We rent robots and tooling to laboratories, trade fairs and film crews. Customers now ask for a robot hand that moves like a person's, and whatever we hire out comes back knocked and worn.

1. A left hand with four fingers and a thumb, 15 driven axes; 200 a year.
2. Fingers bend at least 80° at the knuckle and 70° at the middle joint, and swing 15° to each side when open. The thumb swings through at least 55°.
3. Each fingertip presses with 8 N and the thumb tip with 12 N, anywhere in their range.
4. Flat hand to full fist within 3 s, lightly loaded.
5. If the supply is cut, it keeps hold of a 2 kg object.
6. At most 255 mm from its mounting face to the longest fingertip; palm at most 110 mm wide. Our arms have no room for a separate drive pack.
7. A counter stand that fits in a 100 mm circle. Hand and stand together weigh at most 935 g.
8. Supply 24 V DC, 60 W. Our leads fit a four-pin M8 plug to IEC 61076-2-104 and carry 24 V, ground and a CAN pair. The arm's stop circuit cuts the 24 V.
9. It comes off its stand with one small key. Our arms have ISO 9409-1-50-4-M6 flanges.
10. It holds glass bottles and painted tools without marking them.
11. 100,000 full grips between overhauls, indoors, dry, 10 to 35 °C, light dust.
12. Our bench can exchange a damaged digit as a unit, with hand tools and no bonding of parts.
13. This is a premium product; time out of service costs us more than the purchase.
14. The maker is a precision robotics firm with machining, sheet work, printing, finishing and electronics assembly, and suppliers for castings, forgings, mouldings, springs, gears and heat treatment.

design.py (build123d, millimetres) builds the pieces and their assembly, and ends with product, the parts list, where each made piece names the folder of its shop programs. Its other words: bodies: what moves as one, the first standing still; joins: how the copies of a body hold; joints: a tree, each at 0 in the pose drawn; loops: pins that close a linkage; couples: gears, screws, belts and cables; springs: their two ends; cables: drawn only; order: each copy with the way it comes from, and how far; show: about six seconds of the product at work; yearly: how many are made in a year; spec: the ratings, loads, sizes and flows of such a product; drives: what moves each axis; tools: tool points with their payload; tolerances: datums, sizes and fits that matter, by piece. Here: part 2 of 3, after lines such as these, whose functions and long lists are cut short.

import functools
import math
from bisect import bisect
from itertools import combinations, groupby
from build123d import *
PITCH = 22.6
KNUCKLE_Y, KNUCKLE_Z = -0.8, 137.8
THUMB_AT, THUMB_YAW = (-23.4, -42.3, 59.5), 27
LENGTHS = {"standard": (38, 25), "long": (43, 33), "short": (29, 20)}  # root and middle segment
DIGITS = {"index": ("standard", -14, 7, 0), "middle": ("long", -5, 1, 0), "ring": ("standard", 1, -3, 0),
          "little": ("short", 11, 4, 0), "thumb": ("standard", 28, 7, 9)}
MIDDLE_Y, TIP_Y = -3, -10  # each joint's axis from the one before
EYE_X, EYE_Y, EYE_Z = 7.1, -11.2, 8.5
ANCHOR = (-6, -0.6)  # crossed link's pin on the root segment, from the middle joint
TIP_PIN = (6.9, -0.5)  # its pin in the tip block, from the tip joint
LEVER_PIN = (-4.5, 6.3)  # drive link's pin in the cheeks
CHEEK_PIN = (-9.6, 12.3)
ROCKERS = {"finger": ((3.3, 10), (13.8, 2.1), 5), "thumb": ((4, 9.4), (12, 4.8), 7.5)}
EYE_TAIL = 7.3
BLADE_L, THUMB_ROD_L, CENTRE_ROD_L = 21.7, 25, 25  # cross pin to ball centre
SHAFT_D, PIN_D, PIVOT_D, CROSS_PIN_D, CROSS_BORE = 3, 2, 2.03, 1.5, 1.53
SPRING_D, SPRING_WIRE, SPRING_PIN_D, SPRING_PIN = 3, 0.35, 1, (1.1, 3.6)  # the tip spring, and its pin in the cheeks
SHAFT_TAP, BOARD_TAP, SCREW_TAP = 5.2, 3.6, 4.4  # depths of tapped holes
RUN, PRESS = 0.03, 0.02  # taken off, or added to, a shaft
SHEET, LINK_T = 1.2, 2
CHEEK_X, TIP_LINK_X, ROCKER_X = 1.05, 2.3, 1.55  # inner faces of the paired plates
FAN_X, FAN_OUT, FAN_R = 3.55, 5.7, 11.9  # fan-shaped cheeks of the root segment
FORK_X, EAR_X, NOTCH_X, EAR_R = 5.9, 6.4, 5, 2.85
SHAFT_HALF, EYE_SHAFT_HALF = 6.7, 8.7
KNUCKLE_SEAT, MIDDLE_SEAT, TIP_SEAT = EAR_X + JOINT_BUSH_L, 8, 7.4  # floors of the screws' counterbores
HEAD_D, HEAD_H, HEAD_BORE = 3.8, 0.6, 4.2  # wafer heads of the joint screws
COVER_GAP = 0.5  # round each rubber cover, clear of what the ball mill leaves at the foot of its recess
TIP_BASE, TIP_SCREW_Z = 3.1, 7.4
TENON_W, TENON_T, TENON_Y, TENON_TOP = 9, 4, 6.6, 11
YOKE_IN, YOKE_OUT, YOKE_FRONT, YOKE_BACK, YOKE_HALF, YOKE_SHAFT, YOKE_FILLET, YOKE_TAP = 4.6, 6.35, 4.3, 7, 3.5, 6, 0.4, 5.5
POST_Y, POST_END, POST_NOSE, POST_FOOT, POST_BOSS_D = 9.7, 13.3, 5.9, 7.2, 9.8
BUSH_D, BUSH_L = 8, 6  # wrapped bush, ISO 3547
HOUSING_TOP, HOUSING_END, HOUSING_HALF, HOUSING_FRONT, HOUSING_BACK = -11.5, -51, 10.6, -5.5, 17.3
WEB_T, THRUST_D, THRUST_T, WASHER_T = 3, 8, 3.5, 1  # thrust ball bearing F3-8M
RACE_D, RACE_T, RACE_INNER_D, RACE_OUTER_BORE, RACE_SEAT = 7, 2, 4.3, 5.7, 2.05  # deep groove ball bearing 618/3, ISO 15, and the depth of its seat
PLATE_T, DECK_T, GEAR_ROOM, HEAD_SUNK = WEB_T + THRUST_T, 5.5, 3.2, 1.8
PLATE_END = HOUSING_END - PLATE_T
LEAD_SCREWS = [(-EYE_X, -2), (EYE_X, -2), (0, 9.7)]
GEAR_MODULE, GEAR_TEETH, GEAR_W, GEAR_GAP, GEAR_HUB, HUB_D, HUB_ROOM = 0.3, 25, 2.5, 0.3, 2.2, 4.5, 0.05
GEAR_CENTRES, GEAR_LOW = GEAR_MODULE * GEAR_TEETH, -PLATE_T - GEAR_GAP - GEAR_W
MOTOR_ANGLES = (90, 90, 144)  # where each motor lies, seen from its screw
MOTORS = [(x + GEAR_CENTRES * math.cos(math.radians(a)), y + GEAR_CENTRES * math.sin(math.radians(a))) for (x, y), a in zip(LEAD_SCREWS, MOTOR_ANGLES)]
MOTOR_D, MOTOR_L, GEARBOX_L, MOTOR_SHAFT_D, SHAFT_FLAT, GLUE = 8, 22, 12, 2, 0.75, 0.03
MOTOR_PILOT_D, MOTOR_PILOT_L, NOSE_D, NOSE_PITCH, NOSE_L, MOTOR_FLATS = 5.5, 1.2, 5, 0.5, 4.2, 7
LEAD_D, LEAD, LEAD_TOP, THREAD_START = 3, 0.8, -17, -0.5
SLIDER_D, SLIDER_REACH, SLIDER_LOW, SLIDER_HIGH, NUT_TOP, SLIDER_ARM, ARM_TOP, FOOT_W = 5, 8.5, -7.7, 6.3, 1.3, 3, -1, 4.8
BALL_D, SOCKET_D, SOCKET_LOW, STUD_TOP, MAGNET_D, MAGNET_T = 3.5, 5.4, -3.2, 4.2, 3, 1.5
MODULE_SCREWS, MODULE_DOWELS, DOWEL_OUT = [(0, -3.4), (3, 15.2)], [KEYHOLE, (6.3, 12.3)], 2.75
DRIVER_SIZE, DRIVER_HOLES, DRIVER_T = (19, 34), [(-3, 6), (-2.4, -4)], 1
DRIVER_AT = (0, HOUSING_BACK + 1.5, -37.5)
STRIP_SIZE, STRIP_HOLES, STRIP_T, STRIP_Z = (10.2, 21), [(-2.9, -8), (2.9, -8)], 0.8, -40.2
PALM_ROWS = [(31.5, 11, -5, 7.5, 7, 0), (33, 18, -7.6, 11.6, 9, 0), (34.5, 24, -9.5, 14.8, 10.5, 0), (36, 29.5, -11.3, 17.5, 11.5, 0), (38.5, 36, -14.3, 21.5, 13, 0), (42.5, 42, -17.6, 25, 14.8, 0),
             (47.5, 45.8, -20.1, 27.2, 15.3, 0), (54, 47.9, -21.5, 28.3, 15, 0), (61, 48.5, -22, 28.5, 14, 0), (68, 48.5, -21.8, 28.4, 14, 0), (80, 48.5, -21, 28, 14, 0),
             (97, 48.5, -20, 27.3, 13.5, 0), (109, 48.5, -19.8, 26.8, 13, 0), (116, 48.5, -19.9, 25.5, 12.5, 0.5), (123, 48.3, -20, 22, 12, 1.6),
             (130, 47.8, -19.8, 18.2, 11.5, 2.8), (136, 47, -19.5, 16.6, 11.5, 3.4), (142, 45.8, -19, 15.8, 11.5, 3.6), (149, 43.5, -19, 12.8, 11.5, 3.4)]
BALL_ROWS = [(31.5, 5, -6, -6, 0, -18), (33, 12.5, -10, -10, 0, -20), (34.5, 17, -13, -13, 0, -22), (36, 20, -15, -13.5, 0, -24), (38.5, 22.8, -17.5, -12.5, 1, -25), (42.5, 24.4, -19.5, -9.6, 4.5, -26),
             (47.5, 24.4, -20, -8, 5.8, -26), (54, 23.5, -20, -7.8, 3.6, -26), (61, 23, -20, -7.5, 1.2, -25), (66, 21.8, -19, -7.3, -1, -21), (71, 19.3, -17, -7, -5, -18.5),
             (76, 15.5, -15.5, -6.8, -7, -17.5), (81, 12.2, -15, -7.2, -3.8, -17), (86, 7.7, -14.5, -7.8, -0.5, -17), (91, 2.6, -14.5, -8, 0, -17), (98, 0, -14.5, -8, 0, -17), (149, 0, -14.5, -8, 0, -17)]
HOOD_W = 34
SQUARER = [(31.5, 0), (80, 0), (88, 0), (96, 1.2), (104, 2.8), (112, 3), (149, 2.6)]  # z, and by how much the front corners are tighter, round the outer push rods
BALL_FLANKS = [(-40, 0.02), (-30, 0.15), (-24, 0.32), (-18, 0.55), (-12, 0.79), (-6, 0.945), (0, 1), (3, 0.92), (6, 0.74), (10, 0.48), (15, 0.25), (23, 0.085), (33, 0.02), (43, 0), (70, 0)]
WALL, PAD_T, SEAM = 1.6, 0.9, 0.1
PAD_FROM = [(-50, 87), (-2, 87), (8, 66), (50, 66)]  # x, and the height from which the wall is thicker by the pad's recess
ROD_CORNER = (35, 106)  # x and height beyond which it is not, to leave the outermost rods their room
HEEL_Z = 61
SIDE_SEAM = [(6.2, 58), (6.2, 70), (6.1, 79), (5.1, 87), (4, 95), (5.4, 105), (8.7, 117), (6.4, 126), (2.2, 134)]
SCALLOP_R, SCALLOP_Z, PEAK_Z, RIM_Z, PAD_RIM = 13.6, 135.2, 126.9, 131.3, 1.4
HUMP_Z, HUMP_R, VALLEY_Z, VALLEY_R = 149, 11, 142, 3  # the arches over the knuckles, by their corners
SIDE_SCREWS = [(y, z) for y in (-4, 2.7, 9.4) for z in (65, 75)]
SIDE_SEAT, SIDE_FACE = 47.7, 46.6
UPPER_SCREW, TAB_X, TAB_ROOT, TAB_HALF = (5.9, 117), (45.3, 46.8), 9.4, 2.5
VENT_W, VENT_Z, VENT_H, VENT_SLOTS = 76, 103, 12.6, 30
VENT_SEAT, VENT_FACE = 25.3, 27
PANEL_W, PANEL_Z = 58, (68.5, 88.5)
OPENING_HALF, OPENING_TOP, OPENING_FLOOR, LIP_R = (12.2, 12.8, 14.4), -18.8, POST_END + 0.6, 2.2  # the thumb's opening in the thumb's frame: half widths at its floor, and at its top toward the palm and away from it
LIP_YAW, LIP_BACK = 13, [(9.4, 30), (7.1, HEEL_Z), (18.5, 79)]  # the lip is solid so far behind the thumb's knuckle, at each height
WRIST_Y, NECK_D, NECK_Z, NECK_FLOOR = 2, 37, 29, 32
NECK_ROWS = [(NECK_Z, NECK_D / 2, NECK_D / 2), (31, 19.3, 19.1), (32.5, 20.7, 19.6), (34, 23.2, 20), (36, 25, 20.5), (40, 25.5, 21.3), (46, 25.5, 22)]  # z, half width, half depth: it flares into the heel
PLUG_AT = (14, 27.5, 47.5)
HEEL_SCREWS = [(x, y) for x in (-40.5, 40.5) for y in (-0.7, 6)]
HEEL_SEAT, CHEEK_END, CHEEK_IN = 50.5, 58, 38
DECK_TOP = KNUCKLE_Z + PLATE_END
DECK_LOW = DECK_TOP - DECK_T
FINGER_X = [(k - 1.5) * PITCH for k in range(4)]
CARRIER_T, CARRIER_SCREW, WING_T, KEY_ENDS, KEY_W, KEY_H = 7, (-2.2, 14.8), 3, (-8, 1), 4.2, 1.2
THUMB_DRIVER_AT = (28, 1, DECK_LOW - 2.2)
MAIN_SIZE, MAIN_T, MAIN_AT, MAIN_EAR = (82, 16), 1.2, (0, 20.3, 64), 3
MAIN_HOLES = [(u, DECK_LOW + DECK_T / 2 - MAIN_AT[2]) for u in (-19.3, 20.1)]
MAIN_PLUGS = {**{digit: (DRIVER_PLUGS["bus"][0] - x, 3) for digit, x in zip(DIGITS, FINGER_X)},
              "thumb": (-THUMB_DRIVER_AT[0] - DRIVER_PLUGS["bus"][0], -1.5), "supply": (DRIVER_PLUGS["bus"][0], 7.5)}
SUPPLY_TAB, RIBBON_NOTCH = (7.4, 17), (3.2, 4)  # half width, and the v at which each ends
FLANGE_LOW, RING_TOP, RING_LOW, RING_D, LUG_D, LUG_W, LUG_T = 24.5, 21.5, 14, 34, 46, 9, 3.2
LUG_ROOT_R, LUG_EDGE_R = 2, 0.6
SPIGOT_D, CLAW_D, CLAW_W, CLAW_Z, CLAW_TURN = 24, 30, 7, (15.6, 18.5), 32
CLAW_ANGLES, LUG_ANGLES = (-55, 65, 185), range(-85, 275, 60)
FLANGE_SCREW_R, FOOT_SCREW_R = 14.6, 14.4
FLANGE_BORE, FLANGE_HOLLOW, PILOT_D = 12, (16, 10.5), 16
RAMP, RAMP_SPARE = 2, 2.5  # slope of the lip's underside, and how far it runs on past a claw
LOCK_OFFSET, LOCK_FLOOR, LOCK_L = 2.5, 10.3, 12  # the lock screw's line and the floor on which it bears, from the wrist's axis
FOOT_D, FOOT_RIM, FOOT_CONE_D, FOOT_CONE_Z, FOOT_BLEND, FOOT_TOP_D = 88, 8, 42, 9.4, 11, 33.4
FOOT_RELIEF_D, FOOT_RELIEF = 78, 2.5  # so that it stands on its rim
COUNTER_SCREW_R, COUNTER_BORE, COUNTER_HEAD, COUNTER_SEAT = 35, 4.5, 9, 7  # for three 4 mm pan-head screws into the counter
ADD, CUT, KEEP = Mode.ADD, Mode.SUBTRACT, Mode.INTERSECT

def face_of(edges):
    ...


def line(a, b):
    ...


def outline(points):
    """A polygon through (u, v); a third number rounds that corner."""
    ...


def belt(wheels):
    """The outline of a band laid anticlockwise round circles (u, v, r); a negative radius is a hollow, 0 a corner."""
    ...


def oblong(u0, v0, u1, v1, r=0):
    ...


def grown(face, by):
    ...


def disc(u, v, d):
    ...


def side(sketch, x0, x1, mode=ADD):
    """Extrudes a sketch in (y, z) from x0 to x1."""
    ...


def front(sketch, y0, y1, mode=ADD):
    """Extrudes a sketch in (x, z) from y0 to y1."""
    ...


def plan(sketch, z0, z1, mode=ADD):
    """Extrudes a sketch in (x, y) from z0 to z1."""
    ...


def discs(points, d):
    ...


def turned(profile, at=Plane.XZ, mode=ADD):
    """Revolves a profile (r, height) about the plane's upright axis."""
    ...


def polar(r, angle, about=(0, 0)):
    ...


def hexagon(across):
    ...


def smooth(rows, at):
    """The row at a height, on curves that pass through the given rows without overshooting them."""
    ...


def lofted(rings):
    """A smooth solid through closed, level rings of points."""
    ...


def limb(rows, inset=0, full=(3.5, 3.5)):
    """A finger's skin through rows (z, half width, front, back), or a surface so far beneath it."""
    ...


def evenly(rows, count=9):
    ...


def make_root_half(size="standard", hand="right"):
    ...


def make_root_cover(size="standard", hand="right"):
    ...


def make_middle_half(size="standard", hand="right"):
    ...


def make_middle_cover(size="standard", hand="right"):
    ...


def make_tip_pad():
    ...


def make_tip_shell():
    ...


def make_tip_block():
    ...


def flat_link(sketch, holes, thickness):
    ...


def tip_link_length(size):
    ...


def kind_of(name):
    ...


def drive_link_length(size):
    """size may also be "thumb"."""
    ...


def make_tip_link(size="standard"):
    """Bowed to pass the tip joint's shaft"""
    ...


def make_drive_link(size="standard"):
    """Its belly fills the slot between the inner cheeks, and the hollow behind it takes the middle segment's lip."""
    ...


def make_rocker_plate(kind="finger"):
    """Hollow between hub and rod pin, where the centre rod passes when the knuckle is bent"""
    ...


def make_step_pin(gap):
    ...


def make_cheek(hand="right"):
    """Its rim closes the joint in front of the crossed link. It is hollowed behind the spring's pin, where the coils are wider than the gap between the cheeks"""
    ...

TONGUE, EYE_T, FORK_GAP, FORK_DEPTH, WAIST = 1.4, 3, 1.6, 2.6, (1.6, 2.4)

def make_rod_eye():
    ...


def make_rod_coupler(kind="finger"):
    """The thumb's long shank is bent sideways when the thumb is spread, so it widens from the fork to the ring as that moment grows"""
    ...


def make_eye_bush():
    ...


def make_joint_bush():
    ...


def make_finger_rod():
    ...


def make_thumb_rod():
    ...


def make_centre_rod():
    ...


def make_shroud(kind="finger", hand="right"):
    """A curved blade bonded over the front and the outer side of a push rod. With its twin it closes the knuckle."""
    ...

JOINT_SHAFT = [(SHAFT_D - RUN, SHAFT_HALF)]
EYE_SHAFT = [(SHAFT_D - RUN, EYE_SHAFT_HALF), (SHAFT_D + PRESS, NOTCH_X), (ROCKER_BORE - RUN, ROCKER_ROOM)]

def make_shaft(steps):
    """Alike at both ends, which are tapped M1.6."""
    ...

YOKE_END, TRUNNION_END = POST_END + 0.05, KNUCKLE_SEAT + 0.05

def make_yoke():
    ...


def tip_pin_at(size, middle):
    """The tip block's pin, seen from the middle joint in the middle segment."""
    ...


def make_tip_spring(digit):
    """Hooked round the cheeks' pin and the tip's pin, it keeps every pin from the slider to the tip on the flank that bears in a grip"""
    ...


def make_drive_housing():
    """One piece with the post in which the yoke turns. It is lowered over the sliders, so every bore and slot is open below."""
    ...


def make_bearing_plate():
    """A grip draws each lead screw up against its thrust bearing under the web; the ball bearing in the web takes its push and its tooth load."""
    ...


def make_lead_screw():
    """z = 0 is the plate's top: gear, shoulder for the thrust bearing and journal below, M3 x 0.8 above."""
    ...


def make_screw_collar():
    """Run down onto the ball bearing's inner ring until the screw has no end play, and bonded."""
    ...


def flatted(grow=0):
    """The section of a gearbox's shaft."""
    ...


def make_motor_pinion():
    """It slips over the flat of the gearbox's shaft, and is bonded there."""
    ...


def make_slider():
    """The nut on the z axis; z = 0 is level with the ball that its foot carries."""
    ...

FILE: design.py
def gear_pockets(places):
    """Greased rooms for the six gears of each module, opened where two would leave a feather edge between them."""
    gears, d = [Vector(x + u, y + v) for x, y in places for u, v in LEAD_SCREWS + MOTORS], GEAR_CENTRES + 1.1
    return [disc(at.X, at.Y, d) for at in gears] + [disc((a.X + b.X) / 2, (a.Y + b.Y) / 2, 6.2) for a, b in combinations(gears, 2) if abs((a - b).length - d) < 0.5]


THUMB_FRAME = Pos(*THUMB_AT) * Rot(0, 0, -THUMB_YAW) * Location(Plane((0, 0, 0), x_dir=(-1, 0, 0), z_dir=(0, -1, 0)))
FRAME_SCREWS = [(x + u, KNUCKLE_Y + v) for x in FINGER_X for u, v in MODULE_SCREWS]
WING_SCREW = FRAME_SCREWS[5]
THUMB_DRIVER_HOLES = [(THUMB_DRIVER_AT[0] + u, THUMB_DRIVER_AT[1] - v) for u, v in DRIVER_HOLES]
MAIN_SCREWS = [(MAIN_AT[0] - u, MAIN_AT[2] + v) for u, v in MAIN_HOLES]
FRAME_DOWELS = [(x + u, KNUCKLE_Y + v) for x in FINGER_X for u, v in MODULE_DOWELS]
CARRIER_TOP, KEY_Z = THUMB_AT[2] - DECK_LOW, PLATE_END - CARRIER_T / 2


def make_palm_frame():
    with BuildPart() as frame:
        plan(outline([(-SIDE_FACE, -8.2, 1), (18, -8.2, 3.2), (21, -10.5, 2), (28, -10.5, 2), (31, -8.2, 3.2), (SIDE_FACE, -8.2, 1), (SIDE_FACE, 12.5, 2), (42.5, 18.4, 3),
                      *[p for x, _ in MAIN_SCREWS for p in ((x + 4.2, 18.4, 2.1), (x + 2.4, MAIN_AT[1]), (x - 2.4, MAIN_AT[1]), (x - 4.2, 18.4, 2.1))],
                      (-42.5, 18.4, 3), (-SIDE_FACE, 12.5, 2)]), DECK_LOW, DECK_TOP)
        for s in (-1, 1):
            plan(oblong(s * CHEEK_IN, -7, s * SIDE_FACE, 11.6, 0.8), CHEEK_END, DECK_LOW)
            side(discs(SIDE_SCREWS, 2.5), s * (SIDE_FACE - SCREW_TAP), s * SIDE_FACE, CUT)
        plan(discs(THUMB_DRIVER_HOLES, 4.2), THUMB_DRIVER_AT[2], DECK_LOW)
        for pocket in gear_pockets([(x, KNUCKLE_Y) for x in FINGER_X]):
            plan(pocket, DECK_TOP - GEAR_ROOM, DECK_TOP, CUT)
        plan(discs(FRAME_SCREWS + [CARRIER_SCREW], 2.7), DECK_LOW, DECK_TOP, CUT)
        plan(discs([p for p in FRAME_SCREWS if p != WING_SCREW], 4.7), DECK_LOW, DECK_LOW + HEAD_SUNK, CUT)
        plan(discs(FRAME_DOWELS, PIVOT_D), DECK_LOW, DECK_TOP, CUT)  # the dowels slip in, so that a module lifts off
        plan(belt([(*tuple((THUMB_FRAME * Pos(x, 0, KEY_Z)).position)[:2], KEY_W / 2) for x in KEY_ENDS]), DECK_LOW, DECK_LOW + KEY_H + 0.2, CUT)  # takes the carrier's key
        plan(disc(*CARRIER_SCREW, 4.7), DECK_TOP - 2.7, DECK_TOP, CUT)
        plan(discs(HEEL_SCREWS, 2.5), CHEEK_END, CHEEK_END + 6, CUT)
        plan(discs(THUMB_DRIVER_HOLES, 1.6), THUMB_DRIVER_AT[2], THUMB_DRIVER_AT[2] + BOARD_TAP, CUT)
        front(discs(MAIN_SCREWS, 2), MAIN_AT[1] - SCREW_TAP, MAIN_AT[1], CUT)
    return frame.part


def in_thumb_frame(x, y):
    p = (THUMB_FRAME.inverse() * Pos(x, y, DECK_LOW)).position
    return p.X, p.Z


def make_thumb_carrier():
    """In the thumb's frame: a wall for the thumb's module, which hangs under the deck."""
    top, back, wing = CARRIER_TOP, PLATE_END - CARRIER_T, in_thumb_frame(*WING_SCREW)
    with BuildPart() as carrier:
        plan(outline([(-12.4, top), (9.9, top), (9.9, 12, 2), (5, 19, 2), (-12.4, 19, 4)]), back, PLATE_END)
        front(belt([(x, KEY_Z, (KEY_W - RUN) / 2) for x in KEY_ENDS]), top - KEY_H, top)
        front(belt([(*wing, 3.2), (wing[0] + 7, back + 1, 0), (wing[0] - 4, back + 1, 0)]), top, top + WING_T)
        for pocket in gear_pockets([(0, 0)]):
            plan(pocket, PLATE_END - GEAR_ROOM, PLATE_END, CUT)
        plan(discs(MODULE_SCREWS, 2.7), back, PLATE_END, CUT)
        plan(discs(MODULE_SCREWS, 4.7), back, PLATE_END - DECK_T + HEAD_SUNK, CUT)
        plan(discs(MODULE_DOWELS, PIVOT_D), back, PLATE_END, CUT)
        front(disc(*wing, 2.7), top, top + WING_T, CUT)
        front(disc(*in_thumb_frame(*CARRIER_SCREW), 2.5), top, top + 6.5, CUT)
    return carrier.part


def bare_board(size, thickness, holes, d):
    return flat_link(oblong(-size[0] / 2, -size[1] / 2, size[0] / 2, size[1] / 2, 1), [(h, d) for h in holes], thickness)


def main_board_outline():
    """Two ears for the screws, a tab that lifts the supply's socket over the heel's rim, and a notch for the thumb's ribbon."""
    u, v = MAIN_SIZE[0] / 2, MAIN_SIZE[1] / 2
    (right_ear, left_ear), thumb = MAIN_HOLES, MAIN_PLUGS["thumb"][0]
    tab = lambda x, half, end: [(x + half, v, 0.5), (x + half, end, 1.5), (x - half, end, 1.5), (x - half, v, 0.5)]
    notch = [(thumb + RIBBON_NOTCH[0], RIBBON_NOTCH[1], 1), (thumb - RIBBON_NOTCH[0], RIBBON_NOTCH[1], 1), (thumb - RIBBON_NOTCH[0], v, 0.5)]
    return outline([(-u, -v, 1), (u, -v, 1), (u, v, 1), *tab(left_ear[0], MAIN_EAR, left_ear[1] + MAIN_EAR), *tab(MAIN_PLUGS["supply"][0], *SUPPLY_TAB),
                    *tab(right_ear[0], MAIN_EAR, right_ear[1] + MAIN_EAR)[:3], *notch, (-u, v, 1)])


def make_main_board():
    return flat_link(main_board_outline(), [(at, 2.2) for at in MAIN_HOLES], MAIN_T)


def make_driver_board():
    return bare_board(DRIVER_SIZE, DRIVER_T, DRIVER_HOLES, 1.8)


def make_encoder_strip():
    return bare_board(STRIP_SIZE, STRIP_T, STRIP_HOLES, 1.8)


# ---------------------------------------------------------------- palm
def palm_ring(z):
    """A level section: a rounded oblong, swollen at the ball of the thumb and hollowed between the knuckles."""
    (_, half, y0, y1, r, hollow), (_, ball, left, right, chin, about) = smooth(PALM_ROWS, z), smooth(BALL_ROWS, z)
    radii = {sy: (min(r, half - 6) - less, min(r, (y1 - y0) / 2 - 3) - less) for sy, less in ((1, 0), (-1, smooth(SQUARER, z)[1]))}
    ring = []
    for sx, sy, start in ((1, 1, 0), (-1, 1, 90), (-1, -1, 180), (1, -1, 270)):
        rx, ry = radii[sy]
        cx, cy = sx * (half - rx), y1 - ry if sy > 0 else y0 + ry
        ring += [(cx + rx * math.cos(a), cy + ry * math.sin(a), math.sin(a)) for a in (math.radians(start + 18 * k) for k in range(6))]
        if sx == sy:
            count = 18 if sy > 0 else 28
            ring += [(cx * (1 - 2 * k / count), cy + sy * ry, sy) for k in range(1, count)]
        else:
            ring += [(sx * half, cy - sy * (y1 - y0 - ry - radii[-sy][1]) * k / 4, 0) for k in range(1, 4)]
    points = []
    for x, y, facing in ring:
        if facing < 0:
            y += ball * smooth(BALL_FLANKS, min(x - left, 0) + max(x - right, 0))[1] * facing
            y += chin * math.cos(math.pi * min(abs(x - about) / HOOD_W, 0.5)) ** 2 * facing
        elif abs(x) < 1.5 * PITCH:
            y -= hollow * math.cos(math.pi * x / PITCH) ** 2
        points.append(Vector(x, y, z))
    return points


@functools.cache
def palm_skin(inset=0, under_pad=0):
    """The outside of heel, palm and back as one body, or a surface so far beneath it, and by under_pad further behind the palm pad."""
    low, high = PALM_ROWS[0][0], PALM_ROWS[-1][0]
    heights = lambda z0, z1, count: [z0 + (z1 - z0) * (0.04 * t + 0.96 * t * t * (2 - t)) for t in (k / count for k in range(count + 1))]
    if not inset:
        return lofted([palm_ring(z) for z in heights(low, high, 34)])
    fine = [palm_ring(z) for z in heights(low, high, 120)]
    count, tracks = len(fine[0]), []
    ease = lambda t: (t := min(max(t, 0), 1)) * t * (3 - 2 * t)
    corner = lambda p: ease((abs(p.X) - ROD_CORNER[0]) / 4) * ease((p.Z - ROD_CORNER[1]) / 6)
    depth = lambda p, n: inset + under_pad * ease(-2 * n.Y) * ease(1 + (p.Z - smooth(PAD_FROM, p.X)[1]) / 6) * (1 - corner(p))
    for j in range(count):
        normals = [(ring[(j + 1) % count] - ring[j - 1]).cross(fine[min(i + 1, 120)][j] - fine[max(i - 1, 0)][j]).normalized() for i, ring in enumerate(fine)]
        tracks.append(sorted((p.Z, p.X, p.Y) for p in (ring[j] - n * depth(ring[j], n) for ring, n in zip(fine, normals))))
    return lofted([[(*smooth(track, z)[1:], z) for track in tracks] for z in heights(low + inset + 0.05, high - 0.8, 34)])


def behind_seam(shift):
    """All that lies behind the side seams."""
    seam = Edge.make_spline([Vector(y + shift, z) for y, z in SIDE_SEAM])
    corners = [seam @ 1, Vector(-5, 155), Vector(40, 155), Vector(40, 58), seam @ 0]
    return face_of([seam, *(line(a, b) for a, b in zip(corners, corners[1:]))])


@functools.cache
def palm_body():
    """Heel, palm and back before they are hollowed: the skin with the thumb's opening, its lip rolled, and the flared neck."""
    low, inner, outer = OPENING_HALF
    opening = outline([(-low, OPENING_FLOOR, 7), (low, OPENING_FLOOR, 7), (outer, OPENING_TOP, 8), (-inner, OPENING_TOP, 8.5)])
    with BuildPart() as body:
        add(palm_skin())
        extrude(THUMB_FRAME * Pos(0, 0, -32) * opening, 57, mode=CUT)
        fillet([edge for edge in body.faces().sort_by(SortBy.AREA)[-1].edges() if edge.center().Y < -20], LIP_R)
        add(limb([(z, half, WRIST_Y - deep, WRIST_Y + deep) for z, half, deep in evenly(NECK_ROWS, 15)], full=(2, 2)))
    return body.part


def solid_lip():
    """All that lies ahead of the hollow, round the thumb's opening"""
    high = LIP_BACK[-1][0]
    with BuildPart() as lip:
        side(outline([(-30, 30), *LIP_BACK, (high, 95), (-30, 95)]), -30, 40)
    return Pos(*THUMB_AT[:2]) * Rot(0, 0, -LIP_YAW) * lip.part


def scallops(grow):
    return [disc(x, SCALLOP_Z, 2 * (SCALLOP_R + grow)) for x in FINGER_X]


@functools.cache
def palm_recess(gap=0):
    """The room of the palm pad, and all outside it."""
    with BuildPart() as recess:
        side(grown(outline([(-50, 63.8), (-6.9, 63.8, 7), (-6.9, 78.7, 3), (-1, 78.7, 0.8), (-2.8, 96, 60), (2.3, 119, 25), (-0.3, RIM_Z - 1.2, 7), (-50, RIM_Z - 1.2)]), -gap), -52, 52)
        front(grown(outline([(-53, 60), (-53, 79.6), (-48.6, 79.6, 2), (-44, 87.4, 7), (7.5, 91.6, 11), (7.5, 65, 5), (53, 65), (53, 60)]), gap), -55, 10, CUT)
        for scallop in scallops(PAD_RIM + gap):
            front(scallop, -55, 10, CUT)
        front(oblong(-40 - gap, PEAK_Z - PAD_RIM - 0.1 - gap, 40 + gap, 135), -55, gap - 8, CUT)
        add(palm_skin(PAD_T), mode=CUT)
    return recess.part


@functools.cache
def upper_shell():
    """Palm and back before they are parted."""
    with BuildPart() as room:
        add(palm_skin(WALL, PAD_T))
        add(solid_lip(), mode=CUT)
        for s in (-1, 1):
            front(outline([(s * SIDE_FACE, 60), (s * SIDE_FACE, 79), (s * (SIDE_FACE + 0.6), 85), (s * 50, 85), (s * 50, 60)]), -20, 26, CUT)  # lands for the frame
            plan(oblong(s * TAB_X[0], TAB_ROOT, s * 70, 40), UPPER_SCREW[1] - TAB_HALF, UPPER_SCREW[1] + TAB_HALF, CUT)  # roots of the tabs
        front(vent_window(3), VENT_SEAT - 0.9, 30, CUT)  # land for the grille
    with BuildPart() as shell:
        add(palm_body())
        side(outline([(-60, HEEL_Z + SEAM), (40, HEEL_Z + SEAM), (40, 147.4), (11.8, 147.4, 2), (8, 137, 12), (2.5, RIM_Z, 8), (-60, RIM_Z)]), -55, 55, KEEP)
        add(room.part, mode=CUT)
        for s in (-1, 1):
            side(discs(SIDE_SCREWS, 2.7), s * 44, s * 50, CUT)
            side(discs(SIDE_SCREWS, 4.7), s * SIDE_SEAT, s * 50, CUT)
    return shell.part


def make_palm_shell():
    with BuildPart() as shell:
        add(upper_shell())
        side(behind_seam(-SEAM / 2), -55, 55, CUT)
        for scallop in scallops(0):
            front(scallop, -30, -9, CUT)
        front(oblong(-35, PEAK_Z, 35, 135), -30, -9, CUT)
        add(palm_recess(), mode=CUT)
        for s in (-1, 1):
            side(disc(*UPPER_SCREW, 1.8), s * 44, s * 50, CUT)
            side(disc(*UPPER_SCREW, HEAD_BORE), s * (SIDE_SEAT + 0.1), s * 50, CUT)
    return shell.part


def make_palm_pad():
    with BuildPart() as pad:
        add(palm_skin())
        add(palm_recess(COVER_GAP), mode=KEEP)
    return pad.part


def vent_window(grow):
    return oblong(-VENT_W / 2 - grow, VENT_Z - VENT_H / 2 - grow, VENT_W / 2 + grow, VENT_Z + VENT_H / 2 + grow, 1.6 + grow)


def make_back_shell():
    y, z = UPPER_SCREW
    with BuildPart() as shell:
        add(upper_shell())
        for s in (-1, 1):  # the roots of the tabs reach the seam
            plan(oblong(s * TAB_X[0], y, s * (TAB_X[1] + 1), TAB_ROOT), z - TAB_HALF, z + TAB_HALF)
        side(behind_seam(SEAM / 2), -55, 55, KEEP)
        arches = [corner for x in FINGER_X for corner in ((x - PITCH / 2, VALLEY_Z, VALLEY_R), (x, HUMP_Z, HUMP_R))]
        front(outline([(-2 * PITCH, 155), (-2 * PITCH, VALLEY_Z), *arches[1:], (2 * PITCH, VALLEY_Z), (2 * PITCH, 155)]), 0, 30, CUT)
        for s in (-1, 1):  # tabs for the upper screws
            plan(oblong(s * TAB_X[0], y - 2.4, s * TAB_X[1], TAB_ROOT), z - TAB_HALF, z + TAB_HALF)
            side(disc(y, z, 1.6), s * 44, s * 47, CUT)
        front(vent_window(1.8), 20, VENT_SEAT, CUT)
        front(vent_window(0), 20, 30, CUT)
        floor = [(smooth(PALM_ROWS, h)[3] - 0.35, h) for h in PANEL_Z]
        with BuildPart(mode=CUT):
            front(oblong(-PANEL_W / 2, PANEL_Z[0], PANEL_W / 2, PANEL_Z[1], 1.6), 26, 32)
            side(outline([(floor[0][0], PANEL_Z[0] - 0.1), (floor[1][0], PANEL_Z[1] + 0.1), (20, 90), (20, 60)]), -40, 40, CUT)
    return shell.part


def make_vent_grille():
    step = (VENT_W - 1.4) / VENT_SLOTS
    with BuildPart() as grille:
        front(vent_window(1.6), VENT_SEAT - 0.9, VENT_SEAT)
        front(vent_window(-0.15), VENT_SEAT, VENT_FACE)
        with BuildSketch(Plane.XZ.offset(-30)):
            with Locations((0, VENT_Z)), GridLocations(step, 1, VENT_SLOTS, 1):
                SlotOverall(VENT_H - 2, 1.3, rotation=90)
        extrude(amount=10, mode=CUT)
    return grille.part


FLANGE_SCREWS = [polar(FLANGE_SCREW_R, a) for a in CLAW_ANGLES]


def make_heel():
    px, py, pz = PLUG_AT
    with BuildPart() as room:
        add(palm_skin(WALL))
        add(solid_lip(), mode=CUT)
        for s in (-1, 1):
            extrude(Plane.XY.offset(CHEEK_END) * outline([(s * 37.5, -3, 3), (s * 52, -12), (s * 52, 17.3), (s * 37.5, 8.3, 3)]), CHEEK_END - 30, dir=(0, 0, -1), taper=-11, mode=CUT)  # pillars for the frame
        plan(outline([(px - 5.5, py - 4.5, 2), (px + 5.5, py - 4.5, 2), (px + 17, py + 2), (px - 17, py + 2)]), 30, pz + 6, CUT)  # land for the plug
        plan(disc(0, WRIST_Y, 34.8), NECK_FLOOR, 44)
    with BuildPart() as heel:
        add(palm_body())
        plan(oblong(-60, -60, 60, 40), HEEL_Z, 160, CUT)
        front(disc(px, pz, 11.5), py - 5, py)
        add(room.part, mode=CUT)
        plan(disc(*THUMB_AT[:2], 8.6), THUMB_AT[2] - OPENING_FLOOR - 0.7, HEEL_Z, CUT)  # for the head of the thumb's yoke screw
        front(disc(px, pz, 11.5), py, 35, CUT)
        front(disc(px, pz, 8), py - 5, 35, CUT)
        plan(disc(0, WRIST_Y, PILOT_D), NECK_Z, NECK_FLOOR, CUT)
        plan(Pos(0, WRIST_Y) * discs(FLANGE_SCREWS, 2.7), NECK_Z, NECK_FLOOR, CUT)
        plan(discs(HEEL_SCREWS, 2.7), 30, CHEEK_END, CUT)
        plan(discs(HEEL_SCREWS, 5), 30, HEEL_SEAT, CUT)
    return heel.part


# ---------------------------------------------------------------- wrist coupling and foot
def spokes(angles, r0, r1, width, r=0):
    return Sketch([Rot(0, 0, a) * oblong(r0, -width / 2, r1, width / 2, r) for a in angles])


LOCK_ANGLE, LOCK_Z = LUG_ANGLES[3], RING_TOP - 1.65

LOCK_FRAME = Rot(0, 0, LOCK_ANGLE) * Pos(LOCK_FLOOR, LOCK_OFFSET, LOCK_Z) * Rot(0, 90, 0)  # at the lock screw's tip, z outward


def make_wrist_flange():
    """Three feet stand on the lock ring, and three claws beneath them wedge under its lip."""
    r, pilot, bore = SPIGOT_D / 2 - 0.03, PILOT_D / 2 - 0.03, FLANGE_BORE / 2
    with BuildPart() as feet:
        turned([(10, CLAW_Z[0]), (CLAW_D / 2, CLAW_Z[0]), (CLAW_D / 2, CLAW_Z[1]), (10, CLAW_Z[1])])
        turned([(10, RING_TOP), (NECK_D / 2, RING_TOP), (NECK_D / 2, FLANGE_LOW), (10, FLANGE_LOW)])
        plan(spokes(CLAW_ANGLES, 9, 20, CLAW_W), 10, 30, KEEP)
    with BuildPart() as flange:
        turned([(bore, CLAW_Z[0]), (r, CLAW_Z[0]), (r, FLANGE_LOW), (NECK_D / 2, FLANGE_LOW), (NECK_D / 2, NECK_Z), (pilot, NECK_Z), (pilot, NECK_Z + 1.7), (pilot - 0.3, NECK_Z + 2), (bore, NECK_Z + 2)])
        add(feet.part)
        plan(disc(0, 0, FLANGE_HOLLOW[0]), CLAW_Z[0], CLAW_Z[0] + FLANGE_HOLLOW[1], CUT)
        plan(discs(FLANGE_SCREWS, 2.5), NECK_Z - 6.6, NECK_Z, CUT)
        notch = outline([(LOCK_FLOOR, -1.6, 1.6), (14, -1.6), (14, 6.5), (LOCK_FLOOR, 6.5)])
        plan(Rot(0, 0, LOCK_ANGLE) * notch, CLAW_Z[0], RING_TOP, CUT)  # the lock screw presses here off centre, and so on up the ramps
    return flange.part


FOOT_SCREWS = [polar(FOOT_SCREW_R, a + 54) for a in CLAW_ANGLES]
WINDOW_R, WINDOW_D, WINDOW_Z = 19.3, 10, (16, 17.6)
CLAW_WAY_R, CLAW_WAY_END = CLAW_D / 2 + 0.3, CLAW_W / 2 + RAMP_SPARE


def ramp_z(along):
    """The lip's underside, so far from the middle of a claw that is drawn tight."""
    return CLAW_Z[1] + (CLAW_W / 2 - along) * math.tan(math.radians(RAMP))


def make_lock_ring():
    """Turned by its lugs, its three ramps draw the flange's feet down on it; they lock themselves, and have no stop."""
    with BuildSketch() as lugs:
        add(spokes(LUG_ANGLES, 14, 25, LUG_W))
        Circle(LUG_D / 2, mode=KEEP)
        Circle(RING_D / 2)
        for d, r in ((RING_D, LUG_ROOT_R), (LUG_D, LUG_EDGE_R)):
            fillet([v for v in lugs.vertices() if abs(math.hypot(v.X, v.Y) - d / 2) < 0.01 and abs(v.Y) > 0.01], r)
    with BuildPart() as claw_way:
        side(outline([(-16, RING_LOW), (CLAW_WAY_END, RING_LOW), (CLAW_WAY_END, ramp_z(CLAW_WAY_END)), (-16, ramp_z(-16))]), 0, 16)
        plan(disc(0, 0, 2 * CLAW_WAY_R), RING_LOW, RING_TOP, KEEP)
        plan(outline([(0, 0), polar(30, -CLAW_TURN), (30, 16), (0, 16)]), RING_LOW, RING_TOP, KEEP)
    with BuildPart() as way_in:
        plan(disc(0, 0, 2 * CLAW_WAY_R), RING_LOW, RING_TOP)
        plan(spokes([-CLAW_TURN], 9, 20, CLAW_W + 1.6), RING_LOW, RING_TOP, KEEP)
    with BuildPart() as ring:
        plan(disc(0, 0, RING_D), RING_LOW, RING_TOP)
        plan(lugs.sketch, RING_TOP - LUG_T, RING_TOP)
        plan(disc(0, 0, SPIGOT_D), RING_LOW, RING_TOP, CUT)
        for a in CLAW_ANGLES:
            add([Rot(0, 0, a) * way.part for way in (claw_way, way_in)], mode=CUT)
            plan(disc(*polar(WINDOW_R, a), WINDOW_D), *WINDOW_Z, CUT)  # window that shows the claw home
        plan(discs(FOOT_SCREWS, 2.5), RING_LOW, RING_LOW + 5.8, CUT)
        extrude(LOCK_FRAME * disc(0, 0, 2), 16, mode=CUT)
    return ring.part


FOOT_SEAT = RING_LOW - 7.5
COUNTER_SCREWS = [polar(COUNTER_SCREW_R, a) for a in CLAW_ANGLES]
FOOT_PROFILE = [(0, 0), (FOOT_D / 2 - 0.6, 0), (FOOT_D / 2, 0.6), (FOOT_D / 2, FOOT_RIM, 1), (FOOT_CONE_D / 2, FOOT_CONE_Z, FOOT_BLEND), (FOOT_TOP_D / 2, RING_LOW), (0, RING_LOW)]


def make_foot():
    with BuildPart() as foot:
        turned(FOOT_PROFILE)
        plan(disc(0, 0, FOOT_RELIEF_D), 0, FOOT_RELIEF, CUT)
        plan(discs(FOOT_SCREWS, 2.7), 0, RING_LOW, CUT)
        plan(discs(FOOT_SCREWS, 5), 0, FOOT_SEAT, CUT)
        plan(discs(COUNTER_SCREWS, COUNTER_BORE), 0, RING_LOW, CUT)
        plan(discs(COUNTER_SCREWS, COUNTER_HEAD), COUNTER_SEAT, RING_LOW, CUT)
    return foot.part


# ---------------------------------------------------------------- bought parts
def cap_screw(d, length):
    """ISO 4762."""
    head, key = {2: (3.8, 1.5), 2.5: (4.5, 2)}[d]
    with BuildPart() as screw:
        turned([(0, -length), (d / 2, -length), (d / 2, 0), (head / 2, 0), (head / 2, d), (0, d)])
        plan(hexagon(key), 0.45 * d, d, CUT)
    return screw.part


def wafer_screw(d, length, head=HEAD_D, height=HEAD_H, pin=0, key=0):
    """A flat head with a cross recess, or a hexagon socket if key is given."""
    tip = [(0, -length - pin), (CROSS_PIN_D / 2, -length - pin), (CROSS_PIN_D / 2, -length)] if pin else [(0, -length)]
    with BuildPart() as screw:
        turned([*tip, (d / 2, -length), (d / 2, 0), (head / 2, 0), (head / 2, height - 0.2), (head / 2 - 0.3, height), (0, height)])
        for recess in [hexagon(key)] if key else [oblong(-w, -h, w, h) for w, h in ((0.55 * d, 0.2), (0.2, 0.55 * d))]:
            plan(recess, 0.15, height, CUT)
    return screw.part


def set_screw(d, length):
    with BuildPart() as screw:
        plan(disc(0, 0, d), -length, 0)
        plan(hexagon(0.45 * d), -1, 0, CUT)
    return screw.part


def sleeve(d, bore, z0, z1):
    with BuildPart() as part:
        plan(disc(0, 0, d), z0, z1)
        if bore:
            plan(disc(0, 0, bore), z0, z1, CUT)
    return part.part


def make_race(outer):
    if not outer:
        return sleeve(RACE_INNER_D, LEAD_D, 0, RACE_T)
    r, lip, cage = RACE_D / 2, RACE_OUTER_BORE / 2, RACE_INNER_D / 2 + 0.02
    with BuildPart() as ring:
        turned([(r, 0), (r, RACE_T), (lip, RACE_T), (lip, RACE_T - 0.4), (cage, RACE_T - 0.4), (cage, 0.4), (lip, 0.4), (lip, 0)])
    return ring.part


def make_motor():
    """Gearhead's face at z = 0, with spanner flats on its flange; below it the pilot and the M5 x 0.5 nose."""
    r, pilot, end = MOTOR_D / 2, MOTOR_PILOT_D / 2 - 0.005, GEARBOX_L + MOTOR_L
    with BuildPart() as motor:
        turned([(1.02, -NOSE_L), (NOSE_D / 2, -NOSE_L), (NOSE_D / 2, -MOTOR_PILOT_L), (pilot, -MOTOR_PILOT_L), (pilot, 0), (r, 0), (r, GEARBOX_L - 0.2), (r - 0.2, GEARBOX_L),
                (r, GEARBOX_L + 0.2), (r, end), (0, end), (0, 3), (1.02, 3)])
        for s in (-1, 1):
            plan(oblong(-r, s * MOTOR_FLATS / 2, r, s * MOTOR_D), 0, 2.5, CUT)
    return motor.part


def make_motor_shaft():
    with BuildPart() as shaft:
        plan(disc(0, 0, MOTOR_SHAFT_D), GEAR_LOW + GEAR_W + GEAR_HUB, 2.95)
        plan(flatted(), GEAR_LOW, 0)
    return shaft.part


def make_ball_socket():
    """Rolled shut over its ball. A 1.5 key turns it by the hexagon in the end of its shank."""
    end = SLIDER_LOW + 0.5
    with BuildPart() as socket:
        turned([(0, end), (1.5, end), (1.5, SOCKET_LOW), (SOCKET_D / 2, SOCKET_LOW), (SOCKET_D / 2, 0.3), (2.2, 0.9), (1.5, 0.9), (0, 0)])
        Sphere(BALL_D / 2 + 0.005, mode=CUT)
        plan(hexagon(1.5), end, end + 2, CUT)
    return socket.part


def make_ball_stud():
    with BuildPart() as stud:
        Sphere(BALL_D / 2)
        turned([(0, 0), (0.8, 0), (0.8, STUD_TOP - 1), (1, STUD_TOP - 1), (1, STUD_TOP + 3.5), (0, STUD_TOP + 3.5)])
        plan(hexagon(2.5), STUD_TOP - 1.2, STUD_TOP)
    return stud.part


def make_plug():
    """M8 x 1 panel plug, IEC 61076-2-104, four pins; the panel's face is z = 0."""
    with BuildPart() as plug:
        turned([(0, -6.5), (4, -6.5), (4, 0), (5.5, 0), (5.5, 1.2), (4.6, 2), (3.6, 2), (3.6, 3), (4, 3.3), (4, 9), (3.5, 9.4), (3.5, 11), (2.8, 11), (2.8, 5), (0, 5)])
        pins = [(-1.7, -0.5), (1.7, -0.5), (-1.1, 1.45), (1.1, 1.45)]
        plan(discs(pins, 1), 5, 10.3)
        plan(discs(pins, 1.2), -9, -6.5)
    return plug.part


# ---------------------------------------------------------------- the linkage, worked out for a pose
def meeting(a, ra, b, rb, way):
    """Where circles about a and b cross, to the left (1) or right (-1) of the line between them."""
    d = math.dist(a, b)
    along = (ra * ra - rb * rb + d * d) / (2 * d)
    across = way * math.sqrt(ra * ra - along * along)
    u, v = (b[0] - a[0]) / d, (b[1] - a[1]) / d
    return a[0] + along * u - across * v, a[1] + along * v + across * u


def heading(a, b):
    return math.degrees(math.atan2(b[1] - a[1], b[0] - a[0]))


def pivot(at, angle=0):
    """A frame on a pin along x."""
    return Pos(0, *at) * Rot(angle, 0, 0)


def in_plane(frame, at=(0, 0)):
    p = (frame * Pos(0, *at)).position
    return p.Y, p.Z


def rod_chain(pin, tail, length, x, y):
    """Eye, rod and the height of the ball, for an eye on this pin and a slider on the line x, y."""
    low, high = pin.position.Z - tail - length - 1, pin.position.Z - 0.6 * length
    for _ in range(40):
        z = (low + high) / 2
        ball = (pin.inverse() * Pos(x, y, z)).position
        drop = math.hypot(ball.Y, ball.Z) - tail
        low, high = (z, high) if math.hypot(ball.X, drop) > length else (low, z)
    eye = pin * Rot(math.degrees(math.atan2(ball.Y, -ball.Z)), 0, 0)
    return eye, eye * Pos(0, 0, -tail) * Rot(0, -math.degrees(math.atan2(ball.X, drop)), 0), z


def linkage(digit, spread, knuckle, middle):
    """The frame of each moving body of a digit."""
    size, (root_l, middle_l) = DIGITS[digit][0], LENGTHS[DIGITS[digit][0]]
    mid = pivot((MIDDLE_Y, root_l), middle)
    anchor, tip_at, eye_at = (MIDDLE_Y + ANCHOR[0], root_l + ANCHOR[1]), in_plane(mid, (TIP_Y, middle_l)), (EYE_Y, EYE_Z)
    tip_pin = meeting(anchor, tip_link_length(size), tip_at, math.hypot(*TIP_PIN), -1)
    lever = in_plane(mid, LEVER_PIN)
    rocker_link, rocker_rod, coupler_tail = ROCKERS[kind_of(digit)]
    link_pin = meeting(eye_at, math.hypot(*rocker_link), lever, drive_link_length(digit if digit == "thumb" else size), -1)
    rocker = pivot(eye_at, heading(eye_at, link_pin) - heading((0, 0), rocker_link))
    yoke = Rot(0, spread, 0)
    root = yoke * Rot(knuckle, 0, 0)
    frames = {"yoke": yoke, "root": root, "middle": root * mid, "tip": root * pivot(tip_at, heading(tip_at, tip_pin) - heading((0, 0), TIP_PIN)), "rocker": root * rocker,
              **{f"{hand} tip link": root * pivot(anchor, heading(anchor, tip_pin)) for hand in HANDS}, "drive link": root * pivot(link_pin, heading(link_pin, lever))}
    outer = THUMB_ROD_L if digit == "thumb" else BLADE_L
    chains = [(root * Pos(-EYE_X, *eye_at), EYE_TAIL, outer), (root * Pos(EYE_X, *eye_at), EYE_TAIL, outer), (root * rocker * pivot(rocker_rod), coupler_tail, CENTRE_ROD_L)]
    for lane, chain, (x, y), motor in zip(LANES, chains, LEAD_SCREWS, MOTORS):
        frames[f"{lane} eye"], frames[f"{lane} rod"], z = rod_chain(*chain, x, y - SLIDER_REACH)
        frames[f"{lane} slider"], frames[f"{lane} screw"], frames[f"{lane} motor"] = Pos(x, y, z), Pos(x, y, HOUSING_END), Pos(*motor, HOUSING_END)
    base = THUMB_FRAME if digit == "thumb" else Pos(FINGER_X[list(DIGITS).index(digit)], KNUCKLE_Y, KNUCKLE_Z)
    return {"module": base, **{body: base * frame for body, frame in frames.items()}}


LANES = ("left", "right", "centre")
HANDS = {"left": -1, "right": 1}
TO_X = {1: Rot(0, 90, 0), -1: Rot(0, -90, 0)}  # turns a piece's z toward +x or -x
TO_Y = {1: Rot(-90, 0, 0), -1: Rot(90, 0, 0)}
FLIP = Rot(180, 0, 0)
FACING_BACK = TO_Y[1] * Rot(0, 0, 180)
PLACES = {}  # piece: its copies, each (place, body, label)


def put(piece, label, body, place):
    PLACES.setdefault(piece, []).append((place, body, label))


def flat(x):
    """Lays a flat link in the digit's (y, z) plane, from x toward +x."""
    return Location(Plane.YZ.offset(x))


def sized(size, name):
    return (name if size in ("standard", "finger") else f"{size} {name}").capitalize()


def place_digit(digit):
    size, kind, at = DIGITS[digit][0], kind_of(digit), linkage(digit, *DIGITS[digit][1:])
    (root_l, middle_l), own = LENGTHS[size], digit if digit == "thumb" else size

    def on(body, piece, label, place=Pos()):
        put(piece, f"{digit} {label}", "hand" if body == "module" else f"{digit} {body}", at[body] * place)

    on("module", "Drive housing", "housing")
    on("module", "Bearing plate", "plate")
    on("module", "Knuckle bush", "bush", Pos(0, POST_END - BUSH_L, 0) * TO_Y[1])
    on("module", "Encoder strip", "strip", Pos(0, HOUSING_FRONT, STRIP_Z) * TO_Y[-1])
    for k in range(2):
        on("module", "Module dowel", f"dowel {k}", Pos(*MODULE_DOWELS[k], PLATE_END - DOWEL_OUT))
        on("module", "Board screw", f"strip screw {k}", Pos(STRIP_HOLES[k][0], HOUSING_FRONT - STRIP_T, STRIP_Z + STRIP_HOLES[k][1]) * TO_Y[-1])
        if (digit, k) != ("ring", 1):
            on("module", "Module screw", f"module screw {k}", Pos(*MODULE_SCREWS[k], PLATE_END - DECK_T + HEAD_SUNK) * FLIP)
    at["driver"] = board = Pos(*THUMB_DRIVER_AT) * FLIP if digit == "thumb" else at["module"] * Pos(*DRIVER_AT) * FACING_BACK
    put("Driver board", f"{digit} driver", "hand", board)
    for k, hole in enumerate(DRIVER_HOLES):
        put("Board screw", f"{digit} driver screw {k}", "hand", board * Pos(*hole, DRIVER_T))
    for lane, angle, screw in zip(LANES, MOTOR_ANGLES, LEAD_SCREWS):
        rod = "Centre rod" if lane == "centre" else "Thumb push rod" if digit == "thumb" else "Finger push rod"
        length = {"Centre rod": CENTRE_ROD_L, "Thumb push rod": THUMB_ROD_L, "Finger push rod": BLADE_L}[rod]
        motor = "Middle joint motor" if lane == "centre" else "Knuckle motor"
        put(motor, f"{digit} {lane} motor", "hand", at[f"{lane} motor"])
        on("module", "Screw bearing outer ring", f"{lane} outer ring", Pos(*screw, HOUSING_END - RACE_SEAT))
        on("module", "Thrust bearing housing washer", f"{lane} housing washer", Pos(*screw, PLATE_END))
        on(f"{lane} motor", f"{motor} shaft", f"{lane} motor shaft", Rot(0, 0, angle))
        on(f"{lane} motor", "Motor pinion", f"{lane} pinion", Pos(0, 0, GEAR_LOW) * Rot(0, 0, angle))
        on(f"{lane} screw", "Lead screw", f"{lane} lead screw", Rot(0, 0, angle))
        on(f"{lane} screw", "Screw bearing inner ring", f"{lane} inner ring", Pos(0, 0, -RACE_SEAT))
        on(f"{lane} screw", "Screw collar", f"{lane} collar", Pos(0, 0, RACE_T - RACE_SEAT))
        on(f"{lane} screw", "Thrust bearing shaft washer", f"{lane} shaft washer", Pos(0, 0, -PLATE_T))
        on(f"{lane} slider", "Slider", f"{lane} slider")
        on(f"{lane} slider", "Encoder magnet", f"{lane} magnet", Pos(0, -SLIDER_REACH, SLIDER_LOW - MAGNET_T))
        on(f"{lane} slider", "Ball socket", f"{lane} socket", Pos(0, -SLIDER_REACH, 0))
        on(f"{lane} rod", "Ball stud", f"{lane} stud", Pos(0, 0, -length))
        on(f"{lane} rod", rod, f"{lane} rod")
        on(f"{lane} rod", "Cross pin", f"{lane} cross pin", Pos(0, -2, 0) * TO_Y[1])
        on(f"{lane} eye", sized(kind, "rod coupler") if lane == "centre" else "Rod eye", f"{lane} eye")
    on("yoke", "Knuckle yoke", "yoke")
    on("yoke", "Yoke screw", "yoke screw", Pos(0, YOKE_END, 0) * TO_Y[1])
    on("root", "Eye shaft", "eye shaft", Pos(0, EYE_Y, EYE_Z) * TO_X[1])
    on("middle", "Joint shaft", "middle shaft", TO_X[1])
    on("middle", "Joint shaft", "tip shaft", Pos(0, TIP_Y, middle_l) * TO_X[1])
    on("middle", "Long dowel", "cheek pin", Pos(-5, *CHEEK_PIN) * TO_X[1])
    on("middle", "Spring pin", "spring pin", Pos(-2, *SPRING_PIN) * TO_X[1])
    on("middle", "Lever pin", "lever pin", Pos(0, *LEVER_PIN) * TO_X[1])
    at["spring"] = at["middle"] * pivot(SPRING_PIN, heading(SPRING_PIN, tip_pin_at(size, DIGITS[digit][3])) - 90) * Pos(0, 0, -(SPRING_PIN_D + SPRING_WIRE) / 2) * Rot(0, 0, 90)
    put(sized(own, "tip spring"), f"{digit} spring", f"{digit} middle", at["spring"])
    on("rocker", "Rocker pin", "link pin", Pos(0, *ROCKERS[kind][0]) * TO_X[1])
    on("rocker", "Rocker pin", "coupler pin", Pos(0, *ROCKERS[kind][1]) * TO_X[1])
    on("drive link", sized(own, "drive link"), "drive link", flat(-LINK_T / 2))
    on("tip", "Fingertip block", "tip block")
    on("tip", "Fingertip shell", "tip shell")
    on("tip", "Fingertip pad", "tip pad")
    on("tip", "Long dowel", "tip pin", Pos(-5, *TIP_PIN) * TO_X[1])
    on("tip", "Set screw", "tip screw", Pos(0, TENON_Y + TENON_T / 2 + 2, TIP_SCREW_Z) * TO_Y[1])
    for hand, s in HANDS.items():
        plate = lambda x: flat(x if s > 0 else -x - SHEET)
        on("yoke", "Joint screw", f"{hand} knuckle screw", Pos(s * TRUNNION_END, 0, 0) * TO_X[s])
        on("root", sized(size, f"finger root {hand}"), f"{hand} root")
        on("root", sized(size, f"root cover {hand}"), f"{hand} root cover")
        on("root", "Joint bush", f"{hand} knuckle bush", Pos(s * EAR_X, 0, 0) * TO_X[s])
        on("root", "Joint bush", f"{hand} middle bush", Pos(s * FAN_OUT, MIDDLE_Y, root_l) * TO_X[-s])
        on("root", "Anchor screw", f"{hand} anchor", Pos(s * (FAN_OUT - HEAD_H), MIDDLE_Y + ANCHOR[0], root_l + ANCHOR[1]) * TO_X[s])
        on("root", "Eye screw", f"{hand} eye screw", Pos(s * EYE_SHAFT_HALF, EYE_Y, EYE_Z) * TO_X[s])
        on(f"{hand} eye", "Eye bush", f"{hand} eye bush", Pos(-s * EYE_T / 2, 0, 0) * TO_X[s])
        on("rocker", sized(kind, "rocker plate"), f"{hand} rocker", plate(ROCKER_X))
        on(f"{hand} tip link", sized(size, "tip link"), f"{hand} tip link", plate(TIP_LINK_X))
        on(f"{hand} rod", f"{kind} shroud {hand}".capitalize(), f"{hand} shroud")
        on("middle", f"Middle cheek {hand}", f"{hand} cheek")
        on("middle", sized(size, f"finger middle {hand}"), f"{hand} middle")
        on("middle", sized(size, f"middle cover {hand}"), f"{hand} middle cover")
        on("middle", "Joint screw", f"{hand} middle screw", Pos(s * MIDDLE_SEAT, 0, 0) * TO_X[s])
        on("middle", "Joint screw", f"{hand} tip joint screw", Pos(s * TIP_SEAT, TIP_Y, middle_l) * TO_X[s])
    return at


def place_palm():
    wrist = Pos(0, WRIST_Y, 0)
    for piece, place in (("Palm frame", Pos()), ("Thumb carrier", THUMB_FRAME), ("Heel", Pos()), ("Palm shell", Pos()), ("Back shell", Pos()), ("Palm pad", Pos()), ("Vent grille", Pos()),
                         ("Wrist flange", wrist), ("Lock ring", wrist), ("Foot", wrist), ("Main board", Pos(*MAIN_AT) * FACING_BACK), ("Plug", Pos(*PLUG_AT) * TO_Y[1])):
        put(piece, piece.lower(), "hand", place)
    put("Short frame screw", "carrier screw", "hand", Pos(*CARRIER_SCREW, DECK_TOP - 2.7))
    put("Wing screw", "wing screw", "hand", Pos(*WING_SCREW, DECK_LOW - WING_T) * FLIP)
    put("Lock screw", "lock screw", "hand", wrist * LOCK_FRAME * Pos(0, 0, LOCK_L))
    for hand, s in HANDS.items():
        put("Tab screw", f"{hand} tab screw", "hand", Pos(s * (SIDE_SEAT + 0.1), *UPPER_SCREW) * TO_X[s])
        for k, (y, z) in enumerate(SIDE_SCREWS):
            put("Shell screw", f"{hand} shell screw {k}", "hand", Pos(s * SIDE_SEAT, y, z) * TO_X[s])
    for k, at in enumerate(HEEL_SCREWS):
        put("Frame screw", f"heel screw {k}", "hand", Pos(*at, HEEL_SEAT) * FLIP)
    for k, (x, z) in enumerate(MAIN_SCREWS):
        put("Main board screw", f"main screw {k}", "hand", Pos(x, MAIN_AT[1] + MAIN_T, z) * TO_Y[1])
    for k in range(3):
        put("Short frame screw", f"flange screw {k}", "hand", wrist * Pos(*FLANGE_SCREWS[k], NECK_FLOOR))
        put("Frame screw", f"foot screw {k}", "hand", wrist * Pos(*FOOT_SCREWS[k], FOOT_SEAT) * FLIP)


place_palm()
POSE = {digit: place_digit(digit) for digit in DIGITS}
COPY = {label: f"{piece}-{k + 1}" for piece, places in PLACES.items() for k, (_, _, label) in enumerate(places)}


def copies(piece, shape):
    return [place * shape for place, _, _ in PLACES[piece]]


if __name__ == "__main__":
    assembly = Compound(children=[
        *copies("Foot", make_foot()),  # Foot
        *copies("Lock ring", make_lock_ring()),  # Lock ring
        *copies("Wrist flange", make_wrist_flange()),  # Wrist flange
        *copies("Heel", make_heel()),  # Heel
        *copies("Palm frame", make_palm_frame()),  # Palm frame
        *copies("Thumb carrier", make_thumb_carrier()),  # Thumb carrier
        *copies("Palm shell", make_palm_shell()),  # Palm shell
        *copies("Back shell", make_back_shell()),  # Back shell
        *copies("Palm pad", make_palm_pad()),  # Palm pad
        *copies("Vent grille", make_vent_grille()),  # Vent grille
        *copies("Main board", make_main_board()),  # Main board
        *copies("Driver board", make_driver_board()),  # Driver board
        *copies("Encoder strip", make_encoder_strip()),  # Encoder strip
        *copies("Drive housing", make_drive_housing()),  # Drive housing
        *copies("Bearing plate", make_bearing_plate()),  # Bearing plate
        *copies("Lead screw", make_lead_screw()),  # Lead screw
        *copies("Screw collar", make_screw_collar()),  # Screw collar
        *copies("Motor pinion", make_motor_pinion()),  # Motor pinion
        *copies("Slider", make_slider()),  # Slider
        *copies("Knuckle yoke", make_yoke()),  # Knuckle yoke
        *copies("Joint bush", make_joint_bush()),  # Joint bush
        *copies("Finger push rod", make_finger_rod()),  # Finger push rod
        *copies("Thumb push rod", make_thumb_rod()),  # Thumb push rod
        *copies("Centre rod", make_centre_rod()),  # Centre rod
        *copies("Rod eye", make_rod_eye()),  # Rod eye
        *copies("Rod coupler", make_rod_coupler("finger")),  # Rod coupler
        *copies("Thumb rod coupler", make_rod_coupler("thumb")),  # Thumb rod coupler
        *copies("Eye bush", make_eye_bush()),  # Eye bush
        *copies("Eye shaft", make_shaft(EYE_SHAFT)),  # Eye shaft
        *copies("Joint shaft", make_shaft(JOINT_SHAFT)),  # Joint shaft
        *copies("Rocker plate", make_rocker_plate("finger")),  # Rocker plate
        *copies("Thumb rocker plate", make_rocker_plate("thumb")),  # Thumb rocker plate
        *copies("Thumb drive link", make_drive_link("thumb")),  # Thumb drive link
        *copies("Rocker pin", make_step_pin(ROCKER_X)),  # Rocker pin
        *copies("Lever pin", make_step_pin(CHEEK_X)),  # Lever pin
        *copies("Tip spring", make_tip_spring("index")),  # Tip spring
        *copies("Thumb tip spring", make_tip_spring("thumb")),  # Thumb tip spring
        *copies("Middle cheek right", make_cheek("right")),  # Middle cheek right
        *copies("Middle cheek left", make_cheek("left")),  # Middle cheek left
        *copies("Finger shroud right", make_shroud("finger", "right")),  # Finger shroud right
        *copies("Finger shroud left", make_shroud("finger", "left")),  # Finger shroud left
        *copies("Thumb shroud right", make_shroud("thumb", "right")),  # Thumb shroud right
        *copies("Thumb shroud left", make_shroud("thumb", "left")),  # Thumb shroud left
        *copies("Fingertip block", make_tip_block()),  # Fingertip block
        *copies("Fingertip shell", make_tip_shell()),  # Fingertip shell
        *copies("Fingertip pad", make_tip_pad()),  # Fingertip pad
        *copies("Finger root right", make_root_half("standard", "right")),  # Finger root right
        *copies("Root cover right", make_root_cover("standard", "right")),  # Root cover right
        *copies("Finger middle right", make_middle_half("standard", "right")),  # Finger middle right
        *copies("Middle cover right", make_middle_cover("standard", "right")),  # Middle cover right
        *copies("Finger root left", make_root_half("standard", "left")),  # Finger root left
        *copies("Root cover left", make_root_cover("standard", "left")),  # Root cover left
        *copies("Finger middle left", make_middle_half("standard", "left")),  # Finger middle left
        *copies("Middle cover left", make_middle_cover("standard", "left")),  # Middle cover left
        *copies("Drive link", make_drive_link("standard")),  # Drive link
        *copies("Tip link", make_tip_link("standard")),  # Tip link
        *copies("Long finger root right", make_root_half("long", "right")),  # Long finger root right
        *copies("Long root cover right", make_root_cover("long", "right")),  # Long root cover right
        *copies("Long finger middle right", make_middle_half("long", "right")),  # Long finger middle right
        *copies("Long middle cover right", make_middle_cover("long", "right")),  # Long middle cover right
        *copies("Long finger root left", make_root_half("long", "left")),  # Long finger root left
        *copies("Long root cover left", make_root_cover("long", "left")),  # Long root cover left
        *copies("Long finger middle left", make_middle_half("long", "left")),  # Long finger middle left
        *copies("Long middle cover left", make_middle_cover("long", "left")),  # Long middle cover left
        *copies("Long drive link", make_drive_link("long")),  # Long drive link
        *copies("Long tip link", make_tip_link("long")),  # Long tip link
        *copies("Long tip spring", make_tip_spring("middle")),  # Long tip spring
        *copies("Short finger root right", make_root_half("short", "right")),  # Short finger root right
        *copies("Short root cover right", make_root_cover("short", "right")),  # Short root cover right
        *copies("Short finger middle right", make_middle_half("short", "right")),  # Short finger middle right
        *copies("Short middle cover right", make_middle_cover("short", "right")),  # Short middle cover right
        *copies("Short finger root left", make_root_half("short", "left")),  # Short finger root left
        *copies("Short root cover left", make_root_cover("short", "left")),  # Short root cover left
        *copies("Short finger middle left", make_middle_half("short", "left")),  # Short finger middle left
        *copies("Short middle cover left", make_middle_cover("short", "left")),  # Short middle cover left
        *copies("Short drive link", make_drive_link("short")),  # Short drive link
        *copies("Short tip link", make_tip_link("short")),  # Short tip link
        *copies("Short tip spring", make_tip_spring("little")),  # Short tip spring
        *copies("Knuckle motor", make_motor()),  # Knuckle motor
        *copies("Knuckle motor shaft", make_motor_shaft()),  # Knuckle motor shaft
        *copies("Middle joint motor", make_motor()),  # Middle joint motor
        *copies("Middle joint motor shaft", make_motor_shaft()),  # Middle joint motor shaft
        *copies("Screw bearing outer ring", make_race(True)),  # Screw bearing outer ring
        *copies("Screw bearing inner ring", make_race(False)),  # Screw bearing inner ring
        *copies("Thrust bearing housing washer", sleeve(THRUST_D, LEAD_D + 0.2, WASHER_T + 0.02, THRUST_T)),  # Thrust bearing housing washer
        *copies("Thrust bearing shaft washer", sleeve(THRUST_D - 0.2, LEAD_D, 0, WASHER_T)),  # Thrust bearing shaft washer
        *copies("Knuckle bush", sleeve(BUSH_D, YOKE_SHAFT, 0, BUSH_L)),  # Knuckle bush
        *copies("Ball socket", make_ball_socket()),  # Ball socket
        *copies("Ball stud", make_ball_stud()),  # Ball stud
        *copies("Encoder magnet", sleeve(MAGNET_D, 0, 0, MAGNET_T)),  # Encoder magnet
        *copies("Plug", make_plug()),  # Plug
        *copies("Cross pin", sleeve(CROSS_PIN_D, 0, 0, 4)),  # Cross pin
        *copies("Long dowel", sleeve(PIN_D, 0, 0, 10)),  # Long dowel
        *copies("Module dowel", sleeve(PIN_D, 0, 0, PLATE_T + 2 * DOWEL_OUT)),  # Module dowel
        *copies("Spring pin", sleeve(SPRING_PIN_D, 0, 0, 4)),  # Spring pin
        *copies("Joint screw", wafer_screw(1.6, 3.5)),  # Joint screw
        *copies("Eye screw", wafer_screw(1.6, 3.5, key=1.3)),  # Eye screw
        *copies("Board screw", wafer_screw(1.6, 3, 3.2)),  # Board screw
